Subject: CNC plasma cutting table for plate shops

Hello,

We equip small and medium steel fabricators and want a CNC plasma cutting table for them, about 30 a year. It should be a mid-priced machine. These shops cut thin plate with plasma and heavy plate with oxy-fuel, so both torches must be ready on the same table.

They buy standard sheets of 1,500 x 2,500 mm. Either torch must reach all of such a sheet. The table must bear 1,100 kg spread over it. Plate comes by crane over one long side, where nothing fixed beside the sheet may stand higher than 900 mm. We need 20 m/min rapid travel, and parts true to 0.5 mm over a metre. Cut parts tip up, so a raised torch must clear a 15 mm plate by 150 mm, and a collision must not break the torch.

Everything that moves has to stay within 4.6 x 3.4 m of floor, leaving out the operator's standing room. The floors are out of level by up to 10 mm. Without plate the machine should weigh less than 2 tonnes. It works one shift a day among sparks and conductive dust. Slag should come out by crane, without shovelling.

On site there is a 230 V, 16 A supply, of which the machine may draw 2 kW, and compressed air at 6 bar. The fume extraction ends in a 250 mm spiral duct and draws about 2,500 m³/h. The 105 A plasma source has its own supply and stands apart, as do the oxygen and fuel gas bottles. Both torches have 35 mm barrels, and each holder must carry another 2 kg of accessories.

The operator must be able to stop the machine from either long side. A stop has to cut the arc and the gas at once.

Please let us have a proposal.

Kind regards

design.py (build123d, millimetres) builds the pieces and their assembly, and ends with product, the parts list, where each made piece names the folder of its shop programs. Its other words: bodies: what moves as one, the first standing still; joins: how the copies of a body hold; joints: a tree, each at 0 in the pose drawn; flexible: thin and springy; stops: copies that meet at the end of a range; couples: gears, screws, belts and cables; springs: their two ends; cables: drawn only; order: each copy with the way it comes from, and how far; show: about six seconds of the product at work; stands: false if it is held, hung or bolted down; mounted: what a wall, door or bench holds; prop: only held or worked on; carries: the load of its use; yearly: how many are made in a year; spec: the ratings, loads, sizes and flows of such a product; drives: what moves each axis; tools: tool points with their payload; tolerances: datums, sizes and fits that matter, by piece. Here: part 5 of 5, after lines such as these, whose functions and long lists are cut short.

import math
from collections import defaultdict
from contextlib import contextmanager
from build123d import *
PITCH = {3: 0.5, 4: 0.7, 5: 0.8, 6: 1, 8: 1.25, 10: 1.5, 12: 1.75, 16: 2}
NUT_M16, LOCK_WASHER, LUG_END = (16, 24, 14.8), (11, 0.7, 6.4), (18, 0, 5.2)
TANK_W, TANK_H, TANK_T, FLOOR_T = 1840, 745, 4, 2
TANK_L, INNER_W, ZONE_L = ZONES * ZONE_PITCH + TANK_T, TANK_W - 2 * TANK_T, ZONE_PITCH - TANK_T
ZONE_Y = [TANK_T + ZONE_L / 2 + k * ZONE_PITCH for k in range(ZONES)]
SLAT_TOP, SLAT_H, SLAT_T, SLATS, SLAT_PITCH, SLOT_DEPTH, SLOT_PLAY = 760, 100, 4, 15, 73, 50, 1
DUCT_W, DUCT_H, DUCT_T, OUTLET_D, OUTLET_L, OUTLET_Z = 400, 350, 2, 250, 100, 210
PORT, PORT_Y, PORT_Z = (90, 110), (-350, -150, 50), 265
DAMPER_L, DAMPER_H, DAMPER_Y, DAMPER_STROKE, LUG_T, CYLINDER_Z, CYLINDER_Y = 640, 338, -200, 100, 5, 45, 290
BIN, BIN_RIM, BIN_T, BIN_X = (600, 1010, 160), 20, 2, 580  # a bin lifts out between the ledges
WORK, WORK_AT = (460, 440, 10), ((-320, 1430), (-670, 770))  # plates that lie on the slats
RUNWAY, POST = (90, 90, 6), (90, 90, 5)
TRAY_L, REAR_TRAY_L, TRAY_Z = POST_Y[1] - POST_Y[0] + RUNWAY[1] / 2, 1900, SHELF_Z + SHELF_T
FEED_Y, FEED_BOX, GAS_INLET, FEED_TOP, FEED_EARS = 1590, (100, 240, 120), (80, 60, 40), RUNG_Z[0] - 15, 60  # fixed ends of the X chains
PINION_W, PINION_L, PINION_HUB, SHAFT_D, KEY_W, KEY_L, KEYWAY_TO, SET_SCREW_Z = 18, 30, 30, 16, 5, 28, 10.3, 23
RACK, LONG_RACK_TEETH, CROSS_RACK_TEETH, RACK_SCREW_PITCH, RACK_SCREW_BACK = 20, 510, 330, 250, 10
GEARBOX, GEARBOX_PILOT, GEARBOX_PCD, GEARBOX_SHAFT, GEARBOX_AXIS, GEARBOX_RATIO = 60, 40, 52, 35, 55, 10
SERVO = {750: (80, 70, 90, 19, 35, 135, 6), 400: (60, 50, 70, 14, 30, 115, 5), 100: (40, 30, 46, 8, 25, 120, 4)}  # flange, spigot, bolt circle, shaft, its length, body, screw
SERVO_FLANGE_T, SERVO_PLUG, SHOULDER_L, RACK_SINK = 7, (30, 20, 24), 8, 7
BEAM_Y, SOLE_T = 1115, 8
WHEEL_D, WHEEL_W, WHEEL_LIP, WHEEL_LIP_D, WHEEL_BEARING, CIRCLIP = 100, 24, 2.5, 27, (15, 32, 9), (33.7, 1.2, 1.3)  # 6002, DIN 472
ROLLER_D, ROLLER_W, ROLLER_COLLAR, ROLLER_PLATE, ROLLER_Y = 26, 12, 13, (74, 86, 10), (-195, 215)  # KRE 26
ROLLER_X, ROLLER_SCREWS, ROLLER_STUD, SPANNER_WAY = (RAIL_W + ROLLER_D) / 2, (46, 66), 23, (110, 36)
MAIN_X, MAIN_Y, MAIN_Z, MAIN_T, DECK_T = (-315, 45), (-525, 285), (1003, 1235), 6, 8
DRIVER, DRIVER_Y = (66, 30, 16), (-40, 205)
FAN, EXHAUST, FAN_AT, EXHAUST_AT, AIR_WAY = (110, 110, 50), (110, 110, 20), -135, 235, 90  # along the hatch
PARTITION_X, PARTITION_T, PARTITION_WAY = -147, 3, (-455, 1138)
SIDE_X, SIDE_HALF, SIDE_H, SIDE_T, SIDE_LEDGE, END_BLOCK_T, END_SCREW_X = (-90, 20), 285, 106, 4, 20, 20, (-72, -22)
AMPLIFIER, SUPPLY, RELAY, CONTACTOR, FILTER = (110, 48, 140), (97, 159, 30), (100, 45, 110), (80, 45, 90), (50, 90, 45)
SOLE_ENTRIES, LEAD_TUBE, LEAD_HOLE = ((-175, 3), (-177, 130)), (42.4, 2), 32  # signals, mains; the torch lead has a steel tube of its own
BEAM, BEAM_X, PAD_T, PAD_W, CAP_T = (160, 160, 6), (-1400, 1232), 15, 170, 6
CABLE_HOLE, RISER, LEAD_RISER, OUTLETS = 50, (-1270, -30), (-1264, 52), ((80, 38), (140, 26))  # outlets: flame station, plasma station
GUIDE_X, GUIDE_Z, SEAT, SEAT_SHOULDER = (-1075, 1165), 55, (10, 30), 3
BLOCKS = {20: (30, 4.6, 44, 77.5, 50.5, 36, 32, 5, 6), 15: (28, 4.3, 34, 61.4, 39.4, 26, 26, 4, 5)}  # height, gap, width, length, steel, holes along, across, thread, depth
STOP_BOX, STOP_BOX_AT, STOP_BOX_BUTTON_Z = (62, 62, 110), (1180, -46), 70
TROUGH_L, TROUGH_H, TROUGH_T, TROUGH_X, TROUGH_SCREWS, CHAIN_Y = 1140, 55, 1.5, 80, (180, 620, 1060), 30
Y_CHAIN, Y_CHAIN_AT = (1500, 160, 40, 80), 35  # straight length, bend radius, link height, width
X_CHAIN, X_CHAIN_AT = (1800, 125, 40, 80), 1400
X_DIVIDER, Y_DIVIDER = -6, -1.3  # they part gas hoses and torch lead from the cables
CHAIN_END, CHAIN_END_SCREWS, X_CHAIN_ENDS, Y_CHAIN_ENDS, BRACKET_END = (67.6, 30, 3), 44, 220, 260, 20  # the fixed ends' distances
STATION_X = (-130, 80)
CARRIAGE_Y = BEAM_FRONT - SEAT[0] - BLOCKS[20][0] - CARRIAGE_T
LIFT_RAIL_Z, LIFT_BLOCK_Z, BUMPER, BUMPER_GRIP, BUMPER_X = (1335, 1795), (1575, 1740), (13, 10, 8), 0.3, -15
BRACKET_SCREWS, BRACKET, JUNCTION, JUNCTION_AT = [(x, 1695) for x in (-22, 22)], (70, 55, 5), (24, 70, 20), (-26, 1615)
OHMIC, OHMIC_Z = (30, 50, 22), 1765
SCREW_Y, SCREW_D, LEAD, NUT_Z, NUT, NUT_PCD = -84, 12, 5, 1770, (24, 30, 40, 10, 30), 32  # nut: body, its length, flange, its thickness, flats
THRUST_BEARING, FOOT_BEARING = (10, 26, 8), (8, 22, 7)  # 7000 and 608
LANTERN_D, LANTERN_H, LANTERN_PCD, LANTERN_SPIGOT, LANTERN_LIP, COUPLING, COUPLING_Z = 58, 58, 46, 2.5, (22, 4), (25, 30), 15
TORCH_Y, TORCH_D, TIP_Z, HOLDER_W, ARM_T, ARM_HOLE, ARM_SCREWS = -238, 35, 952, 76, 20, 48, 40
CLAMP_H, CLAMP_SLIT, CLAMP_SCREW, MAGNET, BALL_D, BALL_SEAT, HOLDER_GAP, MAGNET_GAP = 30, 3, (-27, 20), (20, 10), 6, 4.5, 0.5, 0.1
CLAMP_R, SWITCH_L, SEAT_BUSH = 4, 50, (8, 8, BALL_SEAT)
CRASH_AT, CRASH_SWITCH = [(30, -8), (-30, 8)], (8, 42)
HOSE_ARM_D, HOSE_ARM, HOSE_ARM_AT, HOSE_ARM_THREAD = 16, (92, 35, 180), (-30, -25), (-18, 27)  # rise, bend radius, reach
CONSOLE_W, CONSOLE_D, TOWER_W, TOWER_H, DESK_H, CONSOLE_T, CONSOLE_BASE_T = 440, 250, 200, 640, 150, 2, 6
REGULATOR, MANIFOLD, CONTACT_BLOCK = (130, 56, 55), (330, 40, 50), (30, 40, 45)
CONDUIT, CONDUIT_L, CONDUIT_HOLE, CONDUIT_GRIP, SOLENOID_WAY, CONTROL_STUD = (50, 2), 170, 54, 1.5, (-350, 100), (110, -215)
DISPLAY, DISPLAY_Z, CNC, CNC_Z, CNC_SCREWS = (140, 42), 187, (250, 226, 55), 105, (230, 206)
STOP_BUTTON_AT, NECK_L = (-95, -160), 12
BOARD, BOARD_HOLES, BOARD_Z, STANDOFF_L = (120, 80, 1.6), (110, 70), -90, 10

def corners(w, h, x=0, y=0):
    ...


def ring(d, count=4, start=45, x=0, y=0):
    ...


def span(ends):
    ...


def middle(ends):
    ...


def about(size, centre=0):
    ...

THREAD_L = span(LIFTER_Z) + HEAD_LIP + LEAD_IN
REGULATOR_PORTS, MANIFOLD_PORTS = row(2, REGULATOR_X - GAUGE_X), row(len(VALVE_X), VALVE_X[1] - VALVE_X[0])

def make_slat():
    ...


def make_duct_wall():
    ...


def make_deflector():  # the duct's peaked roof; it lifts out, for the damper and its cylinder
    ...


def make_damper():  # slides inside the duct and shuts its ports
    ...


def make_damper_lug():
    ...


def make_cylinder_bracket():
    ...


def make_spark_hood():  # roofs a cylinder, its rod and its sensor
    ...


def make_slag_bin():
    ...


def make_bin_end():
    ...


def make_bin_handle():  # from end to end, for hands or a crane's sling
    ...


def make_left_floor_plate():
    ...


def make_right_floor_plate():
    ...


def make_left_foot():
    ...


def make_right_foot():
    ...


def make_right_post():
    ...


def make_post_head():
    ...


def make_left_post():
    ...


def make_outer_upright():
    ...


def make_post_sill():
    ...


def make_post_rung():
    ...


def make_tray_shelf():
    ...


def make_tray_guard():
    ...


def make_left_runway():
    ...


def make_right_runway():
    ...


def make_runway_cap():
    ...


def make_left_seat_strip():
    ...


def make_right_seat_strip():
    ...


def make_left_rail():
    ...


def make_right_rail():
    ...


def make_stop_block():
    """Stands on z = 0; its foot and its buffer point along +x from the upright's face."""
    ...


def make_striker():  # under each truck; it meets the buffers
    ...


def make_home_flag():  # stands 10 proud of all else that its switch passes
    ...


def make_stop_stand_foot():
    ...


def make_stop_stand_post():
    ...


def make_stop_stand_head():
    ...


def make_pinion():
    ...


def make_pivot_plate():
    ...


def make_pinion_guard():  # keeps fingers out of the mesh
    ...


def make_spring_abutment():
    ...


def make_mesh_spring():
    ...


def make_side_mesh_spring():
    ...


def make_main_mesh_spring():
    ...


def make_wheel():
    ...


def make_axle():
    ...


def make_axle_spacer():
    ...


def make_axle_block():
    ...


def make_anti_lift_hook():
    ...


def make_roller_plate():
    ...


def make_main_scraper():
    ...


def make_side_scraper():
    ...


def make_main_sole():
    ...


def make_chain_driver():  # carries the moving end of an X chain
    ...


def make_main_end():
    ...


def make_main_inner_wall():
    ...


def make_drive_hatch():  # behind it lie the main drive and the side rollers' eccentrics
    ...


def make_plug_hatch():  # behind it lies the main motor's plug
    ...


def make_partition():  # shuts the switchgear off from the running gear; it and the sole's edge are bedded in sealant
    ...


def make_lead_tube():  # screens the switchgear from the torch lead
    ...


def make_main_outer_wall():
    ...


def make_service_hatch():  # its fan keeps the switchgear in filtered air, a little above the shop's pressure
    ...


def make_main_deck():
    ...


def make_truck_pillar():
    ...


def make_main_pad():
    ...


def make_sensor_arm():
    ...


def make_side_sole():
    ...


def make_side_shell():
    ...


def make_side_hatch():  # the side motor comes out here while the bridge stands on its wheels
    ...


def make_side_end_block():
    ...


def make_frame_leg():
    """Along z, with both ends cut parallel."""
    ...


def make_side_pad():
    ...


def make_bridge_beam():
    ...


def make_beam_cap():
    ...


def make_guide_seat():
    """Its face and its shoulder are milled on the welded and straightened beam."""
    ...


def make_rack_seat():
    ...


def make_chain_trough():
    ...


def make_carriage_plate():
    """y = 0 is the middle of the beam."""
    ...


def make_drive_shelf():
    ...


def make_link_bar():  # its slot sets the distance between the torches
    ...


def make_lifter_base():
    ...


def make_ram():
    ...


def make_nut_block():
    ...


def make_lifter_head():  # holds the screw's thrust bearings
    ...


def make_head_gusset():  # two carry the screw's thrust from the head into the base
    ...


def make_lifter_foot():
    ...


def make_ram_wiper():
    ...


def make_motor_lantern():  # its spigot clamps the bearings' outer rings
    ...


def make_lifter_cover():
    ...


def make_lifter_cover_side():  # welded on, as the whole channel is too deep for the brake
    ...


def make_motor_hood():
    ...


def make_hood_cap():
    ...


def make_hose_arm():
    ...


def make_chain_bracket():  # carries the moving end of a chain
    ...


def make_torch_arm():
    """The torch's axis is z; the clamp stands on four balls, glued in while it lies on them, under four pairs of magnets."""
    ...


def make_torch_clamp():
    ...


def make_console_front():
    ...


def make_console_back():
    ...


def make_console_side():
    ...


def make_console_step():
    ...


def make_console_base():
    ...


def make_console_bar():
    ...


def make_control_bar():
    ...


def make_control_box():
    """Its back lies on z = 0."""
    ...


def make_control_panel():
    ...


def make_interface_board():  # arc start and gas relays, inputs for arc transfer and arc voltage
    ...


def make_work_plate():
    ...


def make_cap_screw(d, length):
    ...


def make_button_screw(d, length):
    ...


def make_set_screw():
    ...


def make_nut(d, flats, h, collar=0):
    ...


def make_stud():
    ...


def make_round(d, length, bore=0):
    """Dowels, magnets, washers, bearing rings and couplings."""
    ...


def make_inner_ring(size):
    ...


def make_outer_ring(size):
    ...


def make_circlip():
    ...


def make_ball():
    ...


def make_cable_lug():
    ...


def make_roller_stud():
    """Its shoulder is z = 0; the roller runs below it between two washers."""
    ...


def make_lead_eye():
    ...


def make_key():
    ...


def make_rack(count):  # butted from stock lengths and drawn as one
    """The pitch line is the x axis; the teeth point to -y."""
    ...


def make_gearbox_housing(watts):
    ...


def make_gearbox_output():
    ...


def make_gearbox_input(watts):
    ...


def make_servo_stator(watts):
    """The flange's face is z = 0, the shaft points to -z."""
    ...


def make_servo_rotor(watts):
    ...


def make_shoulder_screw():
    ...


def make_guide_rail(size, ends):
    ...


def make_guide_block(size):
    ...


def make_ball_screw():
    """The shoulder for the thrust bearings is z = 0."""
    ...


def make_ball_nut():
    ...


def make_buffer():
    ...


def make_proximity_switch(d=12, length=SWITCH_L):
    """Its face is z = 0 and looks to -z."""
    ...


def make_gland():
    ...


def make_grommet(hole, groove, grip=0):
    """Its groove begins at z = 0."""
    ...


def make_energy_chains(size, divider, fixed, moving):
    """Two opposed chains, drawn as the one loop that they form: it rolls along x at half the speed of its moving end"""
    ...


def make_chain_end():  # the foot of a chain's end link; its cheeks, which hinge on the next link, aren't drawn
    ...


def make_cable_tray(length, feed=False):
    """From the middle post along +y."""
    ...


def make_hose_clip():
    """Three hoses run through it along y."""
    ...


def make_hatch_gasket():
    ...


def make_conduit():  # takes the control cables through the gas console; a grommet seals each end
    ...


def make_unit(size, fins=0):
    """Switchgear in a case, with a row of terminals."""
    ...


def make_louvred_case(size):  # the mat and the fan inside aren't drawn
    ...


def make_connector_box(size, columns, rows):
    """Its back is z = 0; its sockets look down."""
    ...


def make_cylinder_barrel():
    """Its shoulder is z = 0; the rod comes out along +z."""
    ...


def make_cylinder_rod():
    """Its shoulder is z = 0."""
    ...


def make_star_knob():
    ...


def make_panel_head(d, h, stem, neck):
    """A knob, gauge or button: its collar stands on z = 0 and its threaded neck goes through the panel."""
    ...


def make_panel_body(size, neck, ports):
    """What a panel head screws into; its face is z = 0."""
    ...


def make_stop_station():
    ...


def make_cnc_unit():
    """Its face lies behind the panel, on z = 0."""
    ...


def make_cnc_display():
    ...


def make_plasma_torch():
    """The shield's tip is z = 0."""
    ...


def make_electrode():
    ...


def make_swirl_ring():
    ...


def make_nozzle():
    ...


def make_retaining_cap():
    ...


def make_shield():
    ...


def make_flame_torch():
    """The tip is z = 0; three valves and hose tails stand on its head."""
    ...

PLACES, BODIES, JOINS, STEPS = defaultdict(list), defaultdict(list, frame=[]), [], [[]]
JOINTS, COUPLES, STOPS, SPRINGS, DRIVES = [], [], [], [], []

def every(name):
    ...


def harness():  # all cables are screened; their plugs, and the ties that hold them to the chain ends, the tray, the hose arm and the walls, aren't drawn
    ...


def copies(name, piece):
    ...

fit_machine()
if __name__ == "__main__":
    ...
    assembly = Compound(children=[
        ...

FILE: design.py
        *copies("Slat", make_slat()),  # Slat
        *copies("Duct wall", make_duct_wall()),  # Duct wall
        *copies("Deflector", make_deflector()),  # Deflector
        *copies("Damper", make_damper()),  # Damper
        *copies("Damper lug", make_damper_lug()),  # Damper lug
        *copies("Cylinder bracket", make_cylinder_bracket()),  # Cylinder bracket
        *copies("Spark hood", make_spark_hood()),  # Spark hood
        *copies("Slag bin", make_slag_bin()),  # Slag bin
        *copies("Bin end", make_bin_end()),  # Bin end
        *copies("Bin handle", make_bin_handle()),  # Bin handle
        *copies("Left floor plate", make_left_floor_plate()),  # Left floor plate
        *copies("Right floor plate", make_right_floor_plate()),  # Right floor plate
        *copies("Left foot", make_left_foot()),  # Left foot
        *copies("Right foot", make_right_foot()),  # Right foot
        *copies("Right post", make_right_post()),  # Right post
        *copies("Post head", make_post_head()),  # Post head
        *copies("Left post", make_left_post()),  # Left post
        *copies("Outer upright", make_outer_upright()),  # Outer upright
        *copies("Post sill", make_post_sill()),  # Post sill
        *copies("Post rung", make_post_rung()),  # Post rung
        *copies("Tray shelf", make_tray_shelf()),  # Tray shelf
        *copies("Tray guard", make_tray_guard()),  # Tray guard
        *copies("Left runway", make_left_runway()),  # Left runway
        *copies("Right runway", make_right_runway()),  # Right runway
        *copies("Runway cap", make_runway_cap()),  # Runway cap
        *copies("Left seat strip", make_left_seat_strip()),  # Left seat strip
        *copies("Right seat strip", make_right_seat_strip()),  # Right seat strip
        *copies("Guide seat", make_guide_seat()),  # Guide seat
        *copies("Rack seat", make_rack_seat()),  # Rack seat
        *copies("Stop block", make_stop_block()),  # Stop block
        *copies("Striker", make_striker()),  # Striker
        *copies("Home flag", make_home_flag()),  # Home flag
        *copies("Stop stand foot", make_stop_stand_foot()),  # Stop stand foot
        *copies("Stop stand post", make_stop_stand_post()),  # Stop stand post
        *copies("Stop stand head", make_stop_stand_head()),  # Stop stand head
        *copies("Main sole", make_main_sole()),  # Main sole
        *copies("Chain driver", make_chain_driver()),  # Chain driver
        *copies("Main end", make_main_end()),  # Main end
        *copies("Main inner wall", make_main_inner_wall()),  # Main inner wall
        *copies("Main outer wall", make_main_outer_wall()),  # Main outer wall
        *copies("Main deck", make_main_deck()),  # Main deck
        *copies("Truck pillar", make_truck_pillar()),  # Truck pillar
        *copies("Main pad", make_main_pad()),  # Main pad
        *copies("Sensor arm", make_sensor_arm()),  # Sensor arm
        *copies("Side sole", make_side_sole()),  # Side sole
        *copies("Side shell", make_side_shell()),  # Side shell
        *copies("Side hatch", make_side_hatch()),  # Side hatch
        *copies("Side end block", make_side_end_block()),  # Side end block
        *copies("Frame leg", make_frame_leg()),  # Frame leg
        *copies("Side pad", make_side_pad()),  # Side pad
        *copies("Bridge beam", make_bridge_beam()),  # Bridge beam
        *copies("Beam cap", make_beam_cap()),  # Beam cap
        *copies("Console base", make_console_base()),  # Console base
        *copies("Conduit", make_conduit()),  # Conduit
        *copies("Console bar", make_console_bar()),  # Console bar
        *copies("Control bar", make_control_bar()),  # Control bar
        *copies("Pivot plate", make_pivot_plate()),  # Pivot plate
        *copies("Spring abutment", make_spring_abutment()),  # Spring abutment
        *copies("Axle block", make_axle_block()),  # Axle block
        *copies("Roller plate", make_roller_plate()),  # Roller plate
        *copies("Link bar", make_link_bar()),  # Link bar
        *copies("Chain bracket", make_chain_bracket()),  # Chain bracket
        *copies("Anti-lift hook", make_anti_lift_hook()),  # Anti-lift hook
        *copies("Axle spacer", make_axle_spacer()),  # Axle spacer
        *copies("Service hatch", make_service_hatch()),  # Service hatch
        *copies("Drive hatch", make_drive_hatch()),  # Drive hatch
        *copies("Plug hatch", make_plug_hatch()),  # Plug hatch
        *copies("Partition", make_partition()),  # Partition
        *copies("Lead tube", make_lead_tube()),  # Lead tube
        *copies("Console front", make_console_front()),  # Console front
        *copies("Console back", make_console_back()),  # Console back
        *copies("Console side", make_console_side()),  # Console side
        *copies("Console step", make_console_step()),  # Console step
        *copies("Control box", make_control_box()),  # Control box
        *copies("Left rail", make_left_rail()),  # Left rail
        *copies("Right rail", make_right_rail()),  # Right rail
        *copies("Axle", make_axle()),  # Axle
        *copies("Wheel", make_wheel()),  # Wheel
        *copies("Pinion", make_pinion()),  # Pinion
        *copies("Mesh spring", make_mesh_spring()),  # Mesh spring
        *copies("Side mesh spring", make_side_mesh_spring()),  # Side mesh spring
        *copies("Main mesh spring", make_main_mesh_spring()),  # Main mesh spring
        *copies("Main scraper", make_main_scraper()),  # Main scraper
        *copies("Side scraper", make_side_scraper()),  # Side scraper
        *copies("Chain trough", make_chain_trough()),  # Chain trough
        *copies("Lifter base", make_lifter_base()),  # Lifter base
        *copies("Nut block", make_nut_block()),  # Nut block
        *copies("Lifter head", make_lifter_head()),  # Lifter head
        *copies("Head gusset", make_head_gusset()),  # Head gusset
        *copies("Lifter foot", make_lifter_foot()),  # Lifter foot
        *copies("Motor lantern", make_motor_lantern()),  # Motor lantern
        *copies("Torch arm", make_torch_arm()),  # Torch arm
        *copies("Torch clamp", make_torch_clamp()),  # Torch clamp
        *copies("Drive shelf", make_drive_shelf()),  # Drive shelf
        *copies("Carriage plate", make_carriage_plate()),  # Carriage plate
        *copies("Ram", make_ram()),  # Ram
        *copies("Lifter cover", make_lifter_cover()),  # Lifter cover
        *copies("Lifter cover side", make_lifter_cover_side()),  # Lifter cover side
        *copies("Motor hood", make_motor_hood()),  # Motor hood
        *copies("Control panel", make_control_panel()),  # Control panel
        *copies("Ram wiper", make_ram_wiper()),  # Ram wiper
        *copies("Pinion guard", make_pinion_guard()),  # Pinion guard
        *copies("Interface board", make_interface_board()),  # Interface board
        *copies("Hose arm", make_hose_arm()),  # Hose arm
        *copies("Hood cap", make_hood_cap()),  # Hood cap
        *copies("Long rack", make_rack(LONG_RACK_TEETH)),  # Long rack
        *copies("Cross rack", make_rack(CROSS_RACK_TEETH)),  # Cross rack
        *copies("Gearbox housing 80", make_gearbox_housing(750)),  # Gearbox housing 80
        *copies("Gearbox output 80", make_gearbox_output()),  # Gearbox output 80
        *copies("Gearbox input 80", make_gearbox_input(750)),  # Gearbox input 80
        *copies("Gearbox housing 60", make_gearbox_housing(400)),  # Gearbox housing 60
        *copies("Gearbox output 60", make_gearbox_output()),  # Gearbox output 60
        *copies("Gearbox input 60", make_gearbox_input(400)),  # Gearbox input 60
        *copies("Servo stator 750 W", make_servo_stator(750)),  # Servo stator 750 W
        *copies("Servo rotor 750 W", make_servo_rotor(750)),  # Servo rotor 750 W
        *copies("Servo stator 400 W", make_servo_stator(400)),  # Servo stator 400 W
        *copies("Servo rotor 400 W", make_servo_rotor(400)),  # Servo rotor 400 W
        *copies("Servo stator 100 W", make_servo_stator(100)),  # Servo stator 100 W
        *copies("Servo rotor 100 W", make_servo_rotor(100)),  # Servo rotor 100 W
        *copies("Parallel key", make_key()),  # Parallel key
        *copies("Shoulder screw", make_shoulder_screw()),  # Shoulder screw
        *copies("Wheel bearing inner ring", make_inner_ring(WHEEL_BEARING)),  # Wheel bearing inner ring
        *copies("Wheel bearing outer ring", make_outer_ring(WHEEL_BEARING)),  # Wheel bearing outer ring
        *copies("Circlip", make_circlip()),  # Circlip
        *copies("Side roller", make_round(ROLLER_D, ROLLER_W, ROLLER_COLLAR + 0.05)),  # Side roller
        *copies("Side roller stud", make_roller_stud()),  # Side roller stud
        *copies("Cross rail", make_guide_rail(20, GUIDE_X)),  # Cross rail
        *copies("Cross rail block", make_guide_block(20)),  # Cross rail block
        *copies("Lift rail", make_guide_rail(15, LIFT_RAIL_Z)),  # Lift rail
        *copies("Lift rail block", make_guide_block(15)),  # Lift rail block
        *copies("Ball screw", make_ball_screw()),  # Ball screw

        *copies("Ball nut", make_ball_nut()),  # Ball nut
        *copies("Thrust bearing inner ring", make_inner_ring(THRUST_BEARING)),  # Thrust bearing inner ring
        *copies("Thrust bearing outer ring", make_outer_ring(THRUST_BEARING)),  # Thrust bearing outer ring
        *copies("Foot bearing inner ring", make_inner_ring(FOOT_BEARING)),  # Foot bearing inner ring
        *copies("Foot bearing outer ring", make_outer_ring(FOOT_BEARING)),  # Foot bearing outer ring
        *copies("Coupling", make_round(*COUPLING, SERVO[100][3])),  # Coupling
        *copies("Rubber buffer", make_buffer()),  # Rubber buffer
        *copies("Bumper sleeve", make_round(*BUMPER[:2], BUMPER[2] - BUMPER_GRIP)),  # Bumper sleeve
        *copies("Proximity switch", make_proximity_switch()),  # Proximity switch
        *copies("Crash switch", make_proximity_switch(*CRASH_SWITCH)),  # Crash switch
        *copies("Ohmic sensor", make_unit(OHMIC)),  # Ohmic sensor
        *copies("Cable gland", make_gland()),  # Cable gland
        *copies("Lead eye", make_lead_eye()),  # Lead eye
        *copies("Cable lug", make_cable_lug()),  # Cable lug
        *copies("X energy chains", make_energy_chains(X_CHAIN, X_DIVIDER, about(X_CHAIN_ENDS + 60, FEED_Y - X_CHAIN_AT), about(span(DRIVER_Y) + 60, BEAM_Y + middle(DRIVER_Y) - X_CHAIN_AT))),  # X energy chains
        *copies("Y energy chains", make_energy_chains(Y_CHAIN, Y_DIVIDER, about(Y_CHAIN_ENDS + 60, TROUGH_X - Y_CHAIN_AT), about(span(STATION_X) + 120, middle(STATION_X) - Y_CHAIN_AT))),  # Y energy chains
        *copies("Chain end", make_chain_end()),  # Chain end
        *copies("Hose clip", make_hose_clip()),  # Hose clip
        *copies("Cable tray", make_cable_tray(TRAY_L)),  # Cable tray
        *copies("Rear cable tray", make_cable_tray(REAR_TRAY_L, feed=True)),  # Rear cable tray
        *copies("Connector box", make_connector_box(FEED_BOX, 3, 2)),  # Connector box
        *copies("Gas inlet", make_connector_box(GAS_INLET, 2, 1)),  # Gas inlet
        *copies("Servo amplifier", make_unit(AMPLIFIER, 5)),  # Servo amplifier
        *copies("Power supply", make_unit(SUPPLY)),  # Power supply
        *copies("Safety relay", make_unit(RELAY)),  # Safety relay
        *copies("Contactor", make_unit(CONTACTOR)),  # Contactor
        *copies("Mains filter", make_unit(FILTER)),  # Mains filter
        *copies("Filter fan", make_louvred_case(FAN)),  # Filter fan
        *copies("Exhaust filter", make_louvred_case(EXHAUST)),  # Exhaust filter
        *copies("Hatch gasket", make_hatch_gasket()),  # Hatch gasket
        *copies("Damper valves", make_unit(CONTACTOR)),  # Damper valves
        *copies("Cylinder barrel", make_cylinder_barrel()),  # Cylinder barrel
        *copies("Cylinder rod", make_cylinder_rod()),  # Cylinder rod
        *copies("Cylinder nut", make_nut(30, 38, 8)),  # Cylinder nut
        *copies("Star knob", make_star_knob()),  # Star knob
        *copies("Gas regulator", make_panel_body(REGULATOR, 12, REGULATOR_PORTS)),  # Gas regulator
        *copies("Pressure gauge", make_panel_head(50, 32, 2, 12)),  # Pressure gauge
        *copies("Regulator knob", make_panel_head(40, 55, 16, 12)),  # Regulator knob
        *copies("Valve manifold", make_panel_body(MANIFOLD, 12, MANIFOLD_PORTS)),  # Valve manifold
        *copies("Valve knob", make_panel_head(28, 50, 26, 12)),  # Valve knob
        *copies("CNC unit", make_cnc_unit()),  # CNC unit
        *copies("CNC display", make_cnc_display()),  # CNC display
        *copies("Contact block", make_panel_body(CONTACT_BLOCK, 22, [0])),  # Contact block
        *copies("Push button", make_panel_head(24, 14, 1, 22)),  # Push button
        *copies("Emergency stop button", make_panel_head(40, 39, 16, 22)),  # Emergency stop button
        *copies("Emergency stop station", make_stop_station()),  # Emergency stop station
        *copies("Plasma torch", make_plasma_torch()),  # Plasma torch
        *copies("Electrode", make_electrode()),  # Electrode
        *copies("Swirl ring", make_swirl_ring()),  # Swirl ring
        *copies("Nozzle", make_nozzle()),  # Nozzle
        *copies("Retaining cap", make_retaining_cap()),  # Retaining cap
        *copies("Shield", make_shield()),  # Shield
        *copies("Flame torch", make_flame_torch()),  # Flame torch
        *copies("Magnet", make_round(*MAGNET)),  # Magnet
        *copies("Seat ball", make_ball()),  # Seat ball
        *copies("Dowel", make_round(8, 20)),  # Dowel
        *copies("Work plate", make_work_plate()),  # Work plate
        *copies("Levelling stud", make_stud()),  # Levelling stud
        *copies("Set screw", make_set_screw()),  # Set screw
        *copies("Standoff", make_nut(3, 5.5, STANDOFF_L)),  # Standoff
        *copies("Nut M16", make_nut(*NUT_M16)),  # Nut M16
        *copies("Nut M10", make_nut(10, 16, 8.4)),  # Nut M10
        *copies("Nut M6", make_nut(6, 10, 5.2)),  # Nut M6
        *copies("Nut M5", make_nut(5, 8, 4.7)),  # Nut M5
        *copies("Thin nut M10", make_nut(10, 16, 5)),  # Thin nut M10
        *copies("Switch nut", make_nut(12, 18, 6)),  # Switch nut
        *copies("Crash switch nut", make_nut(8, 13, 4)),  # Crash switch nut
        *copies("Gland nut", make_nut(16, 19, 3)),  # Gland nut
        *copies("Lock nut M12", make_nut(12, 18, 10.8, 3.6)),  # Lock nut M12
        *copies("Grommet 50", make_grommet(CABLE_HOLE, BEAM[2])),  # Grommet 50
        *copies("Cable entry", make_grommet(CABLE_HOLE, SOLE_T)),  # Cable entry
        *copies("Grommet 32", make_grommet(LEAD_HOLE, SOLE_T)),  # Grommet 32
        *copies("Grommet 24", make_grommet(24, BEAM[2])),  # Grommet 24
        *copies("Grommet 14", make_grommet(14, TANK_T)),  # Grommet 14
        *copies("Grommet 9", make_grommet(9, RUNWAY[2])),  # Grommet 9
        *copies("Serrated lock washer", make_round(*LOCK_WASHER)),  # Serrated lock washer
        *copies("Ball seat", make_round(*SEAT_BUSH)),  # Ball seat
        *copies("Console grommet", make_grommet(CONDUIT_HOLE, 2 * CONSOLE_T, CONDUIT_GRIP)),  # Console grommet
        *copies("Deck grommet", make_grommet(CONDUIT_HOLE, DECK_T, CONDUIT_GRIP)),  # Deck grommet
        *copies("Partition grommet", make_grommet(24, PARTITION_T)),  # Partition grommet
        *copies("Shell grommet", make_grommet(24, SIDE_T)),  # Shell grommet
        *copies("Sensor junction", make_unit(JUNCTION)),  # Sensor junction
        *copies("Button screw M4x6", make_button_screw(4, 6)),  # Button screw M4x6
        *copies("Button screw M4x8", make_button_screw(4, 8)),  # Button screw M4x8
        *copies("Button screw M4x10", make_button_screw(4, 10)),  # Button screw M4x10
        *copies("Button screw M4x30", make_button_screw(4, 30)),  # Button screw M4x30
        *copies("Button screw M5x8", make_button_screw(5, 8)),  # Button screw M5x8
        *copies("Button screw M5x10", make_button_screw(5, 10)),  # Button screw M5x10
        *copies("Button screw M5x12", make_button_screw(5, 12)),  # Button screw M5x12
        *copies("Cap screw M3x6", make_cap_screw(3, 6)),  # Cap screw M3x6
        *copies("Cap screw M4x10", make_cap_screw(4, 10)),  # Cap screw M4x10
        *copies("Cap screw M4x16", make_cap_screw(4, 16)),  # Cap screw M4x16
        *copies("Cap screw M4x20", make_cap_screw(4, 20)),  # Cap screw M4x20
        *copies("Cap screw M4x50", make_cap_screw(4, 50)),  # Cap screw M4x50
        *copies("Cap screw M5x12", make_cap_screw(5, 12)),  # Cap screw M5x12
        *copies("Cap screw M5x16", make_cap_screw(5, 16)),  # Cap screw M5x16
        *copies("Cap screw M5x25", make_cap_screw(5, 25)),  # Cap screw M5x25
        *copies("Cap screw M5x35", make_cap_screw(5, 35)),  # Cap screw M5x35
        *copies("Cap screw M5x45", make_cap_screw(5, 45)),  # Cap screw M5x45
        *copies("Cap screw M6x10", make_cap_screw(6, 10)),  # Cap screw M6x10
        *copies("Cap screw M6x12", make_cap_screw(6, 12)),  # Cap screw M6x12
        *copies("Cap screw M6x16", make_cap_screw(6, 16)),  # Cap screw M6x16
        *copies("Cap screw M6x18", make_cap_screw(6, 18)),  # Cap screw M6x18
        *copies("Cap screw M6x20", make_cap_screw(6, 20)),  # Cap screw M6x20
        *copies("Cap screw M6x25", make_cap_screw(6, 25)),  # Cap screw M6x25
        *copies("Cap screw M6x30", make_cap_screw(6, 30)),  # Cap screw M6x30
        *copies("Cap screw M8x25", make_cap_screw(8, 25)),  # Cap screw M8x25
        *copies("Cap screw M8x50", make_cap_screw(8, 50)),  # Cap screw M8x50
        *copies("Cap screw M12x20", make_cap_screw(12, 20)),  # Cap screw M12x20
    ])


# ---------------------------------------------------------------- product

STEEL, ALUMINIUM = "mild steel S235", "aluminium 6061-T6"
TANK_BLUE, BLUE, GREY, PALE_GREY, SCALE = "#4686b8 paint", "#55b0e6 paint", "#5b5d5a paint", "#a9b5bc paint", "dark grey steel"
SERVO_NAME = {750: "AC servo motor 230 V 750 W, 2.4 N m, 3000 rpm, 80 flange, absolute encoder",
              400: "AC servo motor 230 V 400 W, 1.3 N m, 3000 rpm, 60 flange, absolute encoder",
              100: "AC servo motor 230 V 100 W, 0.32 N m, 3000 rpm, 40 flange, absolute encoder, 24 V holding brake 0.32 N m"}
CROSS_RAIL_NAME = f"profile rail and carriage 20, standard, {span(GUIDE_X)} long, 17.8 kN"
LIFT_RAIL_NAME = f"profile rail and carriage 15, standard, {span(LIFT_RAIL_Z)} long, 11.4 kN"
BALL_SCREW_NAME = f"ball screw and nut {SCREW_D} x {LEAD}, thread {THREAD_L} long, 6.5 kN"
THRUST_NAME = "angular contact ball bearing 7000, 10 x 26 x 8, sealed"
ROLLER_NAME = "cam follower KRE 26 with eccentric collar, sealed needle bearing"
CYLINDER_NAME = "round air cylinder, bore 32, stroke 100, 6 bar, with position sensor"
REGULATOR_NAME = "panel gas regulator 0 to 10 bar with 50 mm gauge"
MANIFOLD_NAME = "gas manifold with six needle valves and three solenoid valves 24 V 8 W"
CNC_NAME = "cutting CNC 24 V 15 W with display, keypad, drive bus and arc voltage height control"


def made(names, finish, material=STEEL):
    return {name: {"folder": name.lower().replace(" ", "_").replace("-", "_"), "material": material, "finish": finish} for name in names}


def bought(name, material, finish, grams, threads=None):
    return {"bought": name, "material": material, "finish": finish, "grams": grams, **({"threads": threads} if threads else {})}


def thread(male, d, z0, z1, pitch=None, at=(0, 0)):
    return {"male": male, "d": d, "pitch": pitch or PITCH[d], "from": [*at, z0], "to": [*at, z1]}


def neck(d):
    return [thread(True, d, 0, -NECK_L, 1)]


def ports(d, xs):
    return [thread(False, d, 0, -NECK_L, 1, (x, 0)) for x in xs]


def block_threads(size):
    h, *_, along, across, m, depth = BLOCKS[size]
    return [thread(False, m, h, h - depth, at=p) for p in corners(along, across)]


def gearbox(watts, material, grams, threads=None):
    name = f"right-angle planetary gearbox size 60, {GEARBOX_RATIO}:1, 40 N m, shaft {SHAFT_D}, sealed, clamp hub for a motor with {SERVO[watts][0]} flange"
    return bought(name, material, material, grams, threads)


def gearbox_threads(watts):
    pcd, m, z = SERVO[watts][2], SERVO[watts][6], GEARBOX_AXIS
    return [thread(False, 5, 0, 10, at=p) for p in ring(GEARBOX_PCD)] + [{**thread(False, m, 0, 0), "from": [z, a, z + b], "to": [z - 14, a, z + b]} for a, b in ring(pcd)]


def over(x, y, station=1):
    """Axis values that bring a torch over a point of the table."""
    return {"X": y - CARRIAGE_Y - TORCH_Y, "Y": x - STATION_X[station]}


CUT_Z, CUT = SLAT_TOP + WORK[2] + 1.5 - TIP_Z, [corners(340, 320, *WORK_AT[0])[k] for k in (0, 1, 3, 2)]

product = {
    "name": "CNC plasma cutting table",
    "yearly": 30,
    "pieces": {
        **made(["Tank floor", "Tank front", "Tank back", "Tank side", "Tank earthed side", "End rim", "Side rim", "Outlet spigot", "Knob boss"], TANK_BLUE),
        **made(["Bulkhead", "Ledge", "Slat carrier", "Grate bar", "Slat", "Duct wall", "Deflector", "Damper", "Damper lug", "Cylinder bracket", "Spark hood",
                "Slag bin", "Bin end", "Bin handle"], SCALE),
        **made(["Left floor plate", "Right floor plate", "Left foot", "Right foot", "Right post", "Post head", "Left post", "Outer upright", "Post sill", "Post rung", "Tray shelf",
                "Tray guard", "Left runway", "Right runway", "Runway cap", "Home flag",
                "Stop stand foot", "Stop stand post", "Stop stand head"], GREY),
        **made(["Left seat strip", "Right seat strip", "Guide seat", "Rack seat"], PALE_GREY),
        **made(["Stop block", "Main sole", "Chain driver", "Main end", "Main inner wall", "Main outer wall", "Main deck", "Truck pillar", "Main pad", "Sensor arm",
                "Side sole", "Side shell", "Side end block", "Frame leg", "Side pad", "Bridge beam", "Beam cap", "Console base", "Console bar", "Control bar",
                "Striker", "Partition", "Lead tube"], BLUE),
        **made(["Pivot plate", "Spring abutment", "Axle block", "Roller plate", "Link bar", "Chain bracket", "Anti-lift hook", "Axle spacer"], "zinc steel"),
        **made(["Service hatch", "Drive hatch", "Plug hatch", "Side hatch", "Console front", "Console back", "Console side", "Console step", "Control box"], BLUE, "steel DC01"),
        **made(["Left rail", "Right rail"], "grey steel", "steel C45"),
        **made(["Axle"], "blackened steel", "steel C45"),
        **made(["Wheel"], "ground steel", "alloy steel 42CrMo4"),
        **made(["Pinion"], "blackened steel", "case-hardening steel 16MnCr5"),
        **made(["Mesh spring", "Side mesh spring", "Main mesh spring"], "steel", "spring steel"),
        **made(["Main scraper", "Side scraper"], "brass", "brass C260"),
        **made(["Chain trough"], "#dfe6e8 paint", "steel DC01"),
        **made(["Lifter base", "Nut block", "Lifter head", "Head gusset", "Lifter foot", "Motor lantern", "Torch arm", "Torch clamp", "Drive shelf"], "aluminium", ALUMINIUM),
        **made(["Carriage plate", "Ram"], "black anodised", ALUMINIUM),
        **made(["Lifter cover", "Lifter cover side"], "#b4c2cf paint", "aluminium 5052-H32"),
        **made(["Motor hood"], "#a3b5c4 paint", "aluminium 6063-T6"),
        **made(["Control panel"], "#eef2f5 paint", "aluminium 5052-H32"),
        **made(["Ram wiper", "Pinion guard"], "black plastic", "acetal (POM)"),
        **made(["Interface board"], "green", "FR4"),
        "Hose arm": {"folder": "hose_arm", "material": STEEL, "finish": "zinc steel", "threads": [thread(True, HOSE_ARM_D, *HOSE_ARM_THREAD)]},
        "Hood cap": {"folder": "hood_cap", "material": "aluminium 5052-H32", "finish": "#a3b5c4 paint"},
        "Long rack": bought("gear rack module 2, 20 x 20, quality 7, induction-hardened, drilled, 3204 long", "steel C45", "blackened steel", 8850),
        "Cross rack": bought("gear rack module 2, 20 x 20, quality 7, induction-hardened, drilled, 2073 long", "steel C45", "blackened steel", 5730),
        "Gearbox housing 80": gearbox(750, "aluminium", 1500, gearbox_threads(750)),
        "Gearbox output 80": gearbox(750, "steel", 230),
        "Gearbox input 80": gearbox(750, "steel", 150),
        "Gearbox housing 60": gearbox(400, "aluminium", 1300, gearbox_threads(400)),
        "Gearbox output 60": gearbox(400, "steel", 230),
        "Gearbox input 60": gearbox(400, "steel", 170),
        "Servo stator 750 W": bought(SERVO_NAME[750], "aluminium", "black paint", 2100),
        "Servo rotor 750 W": bought(SERVO_NAME[750], "steel", "bright steel", 700),
        "Servo stator 400 W": bought(SERVO_NAME[400], "aluminium", "black paint", 1000),
        "Servo rotor 400 W": bought(SERVO_NAME[400], "steel", "bright steel", 350),
        "Servo stator 100 W": bought(SERVO_NAME[100], "aluminium", "black paint", 580),
        "Servo rotor 100 W": bought(SERVO_NAME[100], "steel", "bright steel", 140),
        "Parallel key": bought("parallel key DIN 6885 A 5 x 5 x 28", "steel C45", "bright steel", 5),
        "Shoulder screw": bought("shoulder screw ISO 7379, 8 x 8, M6", "steel", "blackened steel", 10, [thread(True, 6, -SHOULDER_L, -SHOULDER_L - 11)]),
        "Wheel bearing inner ring": {"bought": "BEARING 6002"},
        "Wheel bearing outer ring": {"bought": "BEARING 6002"},
        "Circlip": {**bought("internal circlip DIN 472, 32 x 1.2", "spring steel", "blackened steel", 2), "flexible": True},
        "Side roller": bought(ROLLER_NAME, "bearing steel", "ground steel", 35),
        "Side roller stud": bought(ROLLER_NAME, "bearing steel", "blackened steel", 30, [thread(True, 10, ROLLER_PLATE[2] - 1, ROLLER_STUD, 1)]),
        "Cross rail": bought(CROSS_RAIL_NAME, "bearing steel", "ground steel", 4840),
        "Cross rail block": bought(CROSS_RAIL_NAME, "bearing steel", "ground steel", 300, block_threads(20)),
        "Lift rail": bought(LIFT_RAIL_NAME, "bearing steel", "ground steel", 565),
        "Lift rail block": bought(LIFT_RAIL_NAME, "bearing steel", "ground steel", 180, block_threads(15)),
        "Ball screw": bought(BALL_SCREW_NAME, "bearing steel", "bright steel", 430, [thread(True, SCREW_D, 0, -THREAD_L, LEAD), thread(True, 10, 14, 30, 1)]),
        "Ball nut": bought(BALL_SCREW_NAME, "bearing steel", "grey steel", 137, [thread(False, SCREW_D, NUT[3], -NUT[1], LEAD)]),
        "Thrust bearing inner ring": bought(THRUST_NAME, "bearing steel", "ground steel", 7),
        "Thrust bearing outer ring": bought(THRUST_NAME, "bearing steel", "ground steel", 12),
        "Foot bearing inner ring": {"bought": "BEARING 608"},
        "Foot bearing outer ring": {"bought": "BEARING 608"},
        "Coupling": bought("bellows coupling with clamp hubs, 25 x 30, bores 8 and 8, 2 N m", "aluminium", "aluminium", 28),
        "Rubber buffer": bought("rubber stop buffer 40 x 30, steel stud M8", "rubber NR", "black rubber", 65, [thread(True, 8, 0, -12)]),
        "Bumper sleeve": bought("polyurethane bumper sleeve 13 x 10 for a pin of 8, 90 Shore A", "TPU", "black rubber", 1),
        "Proximity switch": bought("inductive proximity switch M12 x 1, 4 mm on all metals (factor 1), PNP, NO and NC outputs, 24 V", "brass", "nickel", 25, [thread(True, 12, 0, SWITCH_L - 5, 1)]),
        "Crash switch": bought("inductive proximity switch M8 x 1, flush, 1.5 mm on all metals (factor 1), PNP, NO, 24 V", "brass", "nickel", 12, [thread(True, 8, 0, CRASH_SWITCH[1] - 5, 1)]),
        "Ohmic sensor": bought("ohmic plate sensor 24 V, isolated, parts from the shield while the arc burns", "PA6 V0", "black plastic", 45),
        "Cable gland": bought("cable gland M16 x 1.5, cable 4.5 to 10 mm", "PA6", "black plastic", 7, [thread(True, 16, 0, -8, 1.5)]),
        "Lead eye": bought("hose guide eye, 40 inside, stud M16", "steel", "zinc steel", 150, [thread(True, 16, 0, -26)]),
        "Cable lug": bought("tubular cable lug, M6", "copper", "tin", 7),
        "X energy chains": bought("pair of steel energy chains 40 x 80, bend radius 125, 1960 long each", "steel", "zinc steel", 11000),
        "Y energy chains": bought("pair of energy chains 40 x 80, bend radius 160, 2000 long each", "PA6-GF30", "#1c1d24 plastic", 4400),
        "Chain end": bought("end bracket for an energy chain 40 x 80, with strain relief comb", "steel", "zinc steel", 46),
        "Hose clip": bought("clip for three hoses of 10", "PA6", "black plastic", 8),
        "Cable tray": bought("perforated cable tray 85 x 110, cut to 1715", "galvanised steel DX51D", "zinc steel", 5200),
        "Rear cable tray": bought("perforated cable tray 85 x 110, cut to 1900", "galvanised steel DX51D", "zinc steel", 5700),
        "Connector box": bought("connector box with main switch and 16 A fuse: sockets for 230 V mains, plasma source and its interface, work lead and air", "aluminium", "grey paint", 2200),
        "Gas inlet": bought("gas inlet block for oxygen and fuel gas, with self-closing couplings EN 561 and flashback arrestors ISO 5175", "brass", "brass", 1100),
        "Servo amplifier": bought("servo amplifier 230 V, 5 A lasting, 15 A peak, with brake output and safe torque off", "aluminium", "dark grey paint", 900),
        "Power supply": bought("power supply 230 V to 24 V, 150 W, 6.5 A, on fixing ears", "aluminium", "aluminium", 480),
        "Safety relay": bought("two-channel safety relay with input terminals, 24 V, manual reset, contacts 6 A: two instant, two delayed 0.5 s", "PA6 V0", "yellow plastic", 330),
        "Contactor": bought("contactor 230 V 18 A, coil 24 V", "PA6 V0", "light grey plastic", 370),
        "Mains filter": bought("mains filter 230 V 16 A with earth stud", "steel", "tin", 300),
        "Filter fan": bought("surface-mounted filter fan 24 V 4 W, 50 m3/h, IP54", "ABS", "light grey plastic", 260),
        "Exhaust filter": bought("surface-mounted outlet grille with filter mat, IP54", "ABS", "light grey plastic", 90),
        "Hatch gasket": bought("flat rubber gasket, 2 thick, cut to the hatch", "rubber EPDM", "black rubber", 90),
        "Damper valves": bought("valve terminal, three 5/2 solenoid valves 24 V 1 W", "aluminium", "aluminium", 450),
        "Cylinder barrel": bought(CYLINDER_NAME, "stainless steel 304", "stainless steel", 380, [thread(True, 30, 0, 22, 1.5)]),
        "Cylinder rod": bought(CYLINDER_NAME, "stainless steel 304", "chrome", 200, [thread(True, 10, 0, 20)]),
        "Cylinder nut": bought("cylinder nose nut M30 x 1.5", "steel", "zinc steel", 34, [thread(False, 30, 0, 8, 1.5)]),
        "Star knob": bought("star knob 80 with stud M10 x 20, clamps a second work lead", "bakelite", "#2a2f3a plastic", 110, [thread(True, 10, 0, -20)]),
        "Gas regulator": bought(REGULATOR_NAME, "brass", "brass", 900, ports(12, REGULATOR_PORTS)),
        "Pressure gauge": bought(REGULATOR_NAME, "steel", "white paint", 90, neck(12)),
        "Regulator knob": bought(REGULATOR_NAME, "PA6", "black plastic", 50, neck(12)),
        "Valve manifold": bought(MANIFOLD_NAME, "brass", "brass", 3200, ports(12, MANIFOLD_PORTS)),
        "Valve knob": bought(MANIFOLD_NAME, "brass", "chrome", 70, neck(12)),
        "CNC unit": bought(CNC_NAME, "ABS", "#4a5563 plastic", 1600, [thread(False, 4, 0, -8, at=p) for p in corners(*CNC_SCREWS, 0, CNC_Z)]),
        "CNC display": bought(CNC_NAME, "glass", "#39527f plastic", 45),
        "Contact block": bought("contact block with fixing ring for 22 mm operators, 2 contacts, 24 V 3 A", "PA6 V0", "dark grey plastic", 35, ports(22, [0])),
        "Push button": bought("push button operator 22 mm, momentary", "PA6", "black plastic", 18, neck(22)),
        "Emergency stop button": bought("emergency stop operator 22 mm, 40 mm head, twist release", "PA6", "#b5281e plastic", 40, neck(22)),
        "Emergency stop station": bought("emergency stop enclosure with 2 NC contacts", "PC", "#c5ced8 plastic", 190, [{**thread(False, 22, 0, 0, 1), "from": [0, STOP_BOX[1] / 2, STOP_BOX_BUTTON_Z], "to": [0, STOP_BOX[1] / 2 - NECK_L - 1, STOP_BOX_BUTTON_Z]}]),
        "Plasma torch": bought("air plasma machine torch 105 A, barrel 35", "phenolic laminate", "black plastic", 900, [thread(True, 22, 60, 75, 1.5), thread(False, 8, 60, 70, 1)]),
        "Electrode": bought("plasma electrode 105 A, hafnium insert", "copper", "copper", 20, [thread(True, 8, 60, 70, 1)]),
        "Swirl ring": bought("plasma swirl ring", "PPS-GF40", "brown plastic", 8),
        "Nozzle": bought("plasma nozzle 105 A", "copper", "copper", 18),
        "Retaining cap": bought("plasma retaining cap", "brass", "copper", 70, [thread(False, 22, 60, 75, 1.5), thread(True, 24, 22, 32, 1.5)]),
        "Shield": bought("plasma shield with ohmic contact", "copper", "copper", 30, [thread(False, 24, 22, 32, 1.5)]),
        "Flame torch": bought("oxy-fuel machine cutting torch, barrel 35, three valves with flashback arrestors", "brass", "#8f8178 paint", 1700),
        "Magnet": {"bought": "MAGNET 20x10"},
        "Seat ball": {"bought": "BALL 6"},
        "Dowel": {"bought": "ISO2338 8x20"},
        "Work plate": {**bought("steel plate 460 x 440 x 10, to be cut", STEEL, "grey steel", 15900), "prop": True},
        "Levelling stud": {"bought": "ROD M16x100"},
        "Set screw": {"bought": "ISO4026 M4x6"},
        "Standoff": bought("hexagon standoff M3 x 10, tapped through", "brass", "nickel", 2, [thread(False, 3, 0, STANDOFF_L)]),
        "Nut M16": {"bought": "ISO4032 M16"},
        "Nut M10": {"bought": "ISO4032 M10"},
        "Nut M6": {"bought": "ISO4032 M6"},
        "Nut M5": {"bought": "ISO4032 M5"},
        "Thin nut M10": {"bought": "ISO4035 M10x1"},
        "Switch nut": {"bought": "ISO4035 M12x1"},
        "Crash switch nut": {"bought": "ISO4035 M8x1"},
        "Gland nut": bought("lock nut M16 x 1.5 for a cable gland", "brass", "nickel", 3, [thread(False, 16, 0, 3, 1.5)]),
        "Lock nut M12": {"bought": "ISO7040 M12"},
        "Grommet 50": bought("push-in rubber cable grommet for a hole of 50", "rubber EPDM", "black rubber", 5),
        "Cable entry": bought("push-in membrane cable grommet for a hole of 50, IP54", "rubber EPDM", "black rubber", 6),  # the membrane, which the cables pierce, isn't drawn
        "Grommet 32": bought("push-in rubber cable grommet for a hole of 32", "rubber EPDM", "black rubber", 3),
        "Grommet 24": bought("push-in rubber cable grommet for a hole of 24", "rubber EPDM", "black rubber", 3),
        "Grommet 14": bought("push-in rubber cable grommet for a hole of 14", "rubber EPDM", "black rubber", 1),
        "Grommet 9": bought("push-in rubber cable grommet for a hole of 9", "rubber EPDM", "black rubber", 0.8),
        "Serrated lock washer": bought("serrated lock washer DIN 6798 A 6.4", "spring steel", "zinc steel", 0.4),
        "Ball seat": bought("drill bush DIN 179 A 4.5 x 8, hardened 62 HRC", "bearing steel", "ground steel", 2),
        "Conduit": bought("rigid PVC conduit 50, IEC 61386, cut to 170", "PVC", "grey plastic", 70),
        "Console grommet": bought("push-in rubber pipe grommet for a pipe of 50, hole 54, groove 4", "rubber EPDM", "black rubber", 4),
        "Deck grommet": bought("push-in rubber pipe grommet for a pipe of 50, hole 54, groove 8", "rubber EPDM", "black rubber", 6),
        "Partition grommet": bought("push-in membrane cable grommet for a hole of 24, groove 3", "rubber EPDM", "black rubber", 2),
        "Shell grommet": bought("push-in rubber cable grommet for a hole of 24, groove 4", "rubber EPDM", "black rubber", 2),
        "Sensor junction": bought("sensor junction box with five keyed M8 sockets, 24 V", "PA6 V0", "black plastic", 50),
        # all screws are set with medium thread lock
        **{name: {"bought": name.replace("Cap screw", "ISO4762").replace("Button screw", "ISO7380")} for name in PLACES if name.startswith(("Cap screw", "Button screw"))},
    },
    "bodies": dict(BODIES),
    "joins": JOINS,
    "joints": JOINTS,
    "couples": COUPLES,
    "stops": STOPS,
    "springs": SPRINGS,
    "drives": DRIVES,
    "tools": [{"on": on, "at": [x, CARRIAGE_Y + TORCH_Y, TIP_Z], "payload_kg": 2} for on, x in zip(("Flame torch-1", "Shield-1"), STATION_X)],
    # 230 V, 16 A: connector box (main switch, fuse) > rear X chain > mains filter > contactor > five amplifiers (5 A each, 15 A peak).
    # Earth: connector box > rear X chain > stud under the main sole; stud on the sole > control box.
    # 24 V, 6.5 A: power supply, fed ahead of the contactor > safety relay, amplifiers' logic and brake outputs, CNC, fan.
    # Motors: amplifier 1 > main X servo (750 W); 2 and 4 > Y chains > lift servos (100 W) with their brakes; 3 > left Y chain > cross servo (400 W);
    #   5 > beam > A-frame > side X servo (400 W). Each has one hybrid cable (4 x 1.5 mm2, brake pair, encoder pair). X and Y ramp at 2.5 m/s2 at most; their quick stop brakes at 6.
    # Stop circuit: all four mushroom buttons and the limit and crash switches (each output is on while all is well) > safety relay.
    #   At once it cuts the interface board's only supply (2 A), so that the arc start contact opens and the three gas solenoids shut, and it starts the amplifiers' quick stop.
    #   After 0.5 s it drops torque off, the brakes and the contactor's coil. It reports to the CNC; panel buttons reset it, and override a limit switch to jog off it.
    # CNC > drive bus > amplifiers. CNC > interface board > gas solenoids, arc start; back come arc transfer and the arc voltage from the source's own isolated 50:1 divider.
    # Home switches > their amplifiers; the CNC keeps the offset between them that squares the bridge.
    # Each lifter's three switches, and the ohmic sensor that finds the plate with the torch's shield > its junction > Y chain > relay's terminals > CNC.
    # X limits, fixed stop buttons, damper valves and cylinder sensors > connector box > front X chain > safety relay, CNC.
    # The plasma source stands apart and plugs into the connector box; the gas bottles plug into the gas inlet, on the next post.
    "cables": list(harness()),
    "order": STEPS[0],
    "show": [
        {"move": {**over(*CUT[0]), "damper 1": DAMPER_STROKE, "damper 2": -DAMPER_STROKE}, "seconds": 1.5},
        {"move": {"Z plasma": CUT_Z}, "seconds": 1},
        *[{"move": over(*corner), "seconds": 0.8, "steady": True} for corner in CUT[1:] + CUT[:1]],
        {"move": {"Z plasma": 0}, "seconds": 0.8},
        {"move": {**over(800, 2500), "damper 2": 0, "damper 3": -DAMPER_STROKE}, "seconds": 2},
        {"move": {**over(*WORK_AT[1], 0), "damper 1": 0, "damper 3": 0}, "seconds": 2},
        {"move": {"Z flame": CUT_Z + 6}, "seconds": 0.8},
        {"move": {"Z flame": 0}, "seconds": 0.8},
        {"move": {"X": 0, "Y": 0}, "seconds": 1},
    ],
    "carries": [{"on": every("Slat"), "newtons": 10800}],
    "tolerances": {"together": [["Main pad", "Bridge beam"], ["Side pad", "Bridge beam"]]},
    "stands": False,
    "mounted": every("Left floor plate") + every("Right floor plate") + every("Stop stand foot") + every("Tank floor"),  # each plate takes four M12 anchors, not drawn; the tank only stands by its weight
    "spec": {
        "grams": 1600000,
        "volts": 230,
        "watts": 2000,
        "flows": [{"of": "air", "bar": 0.01, "in": [BIN_X, ZONE_Y[0], PORT_Z], "out": [0, TANK_L + OUTLET_L / 2, OUTLET_Z], "open": {"damper 1": 0}, "bore": 80}],
    },
}
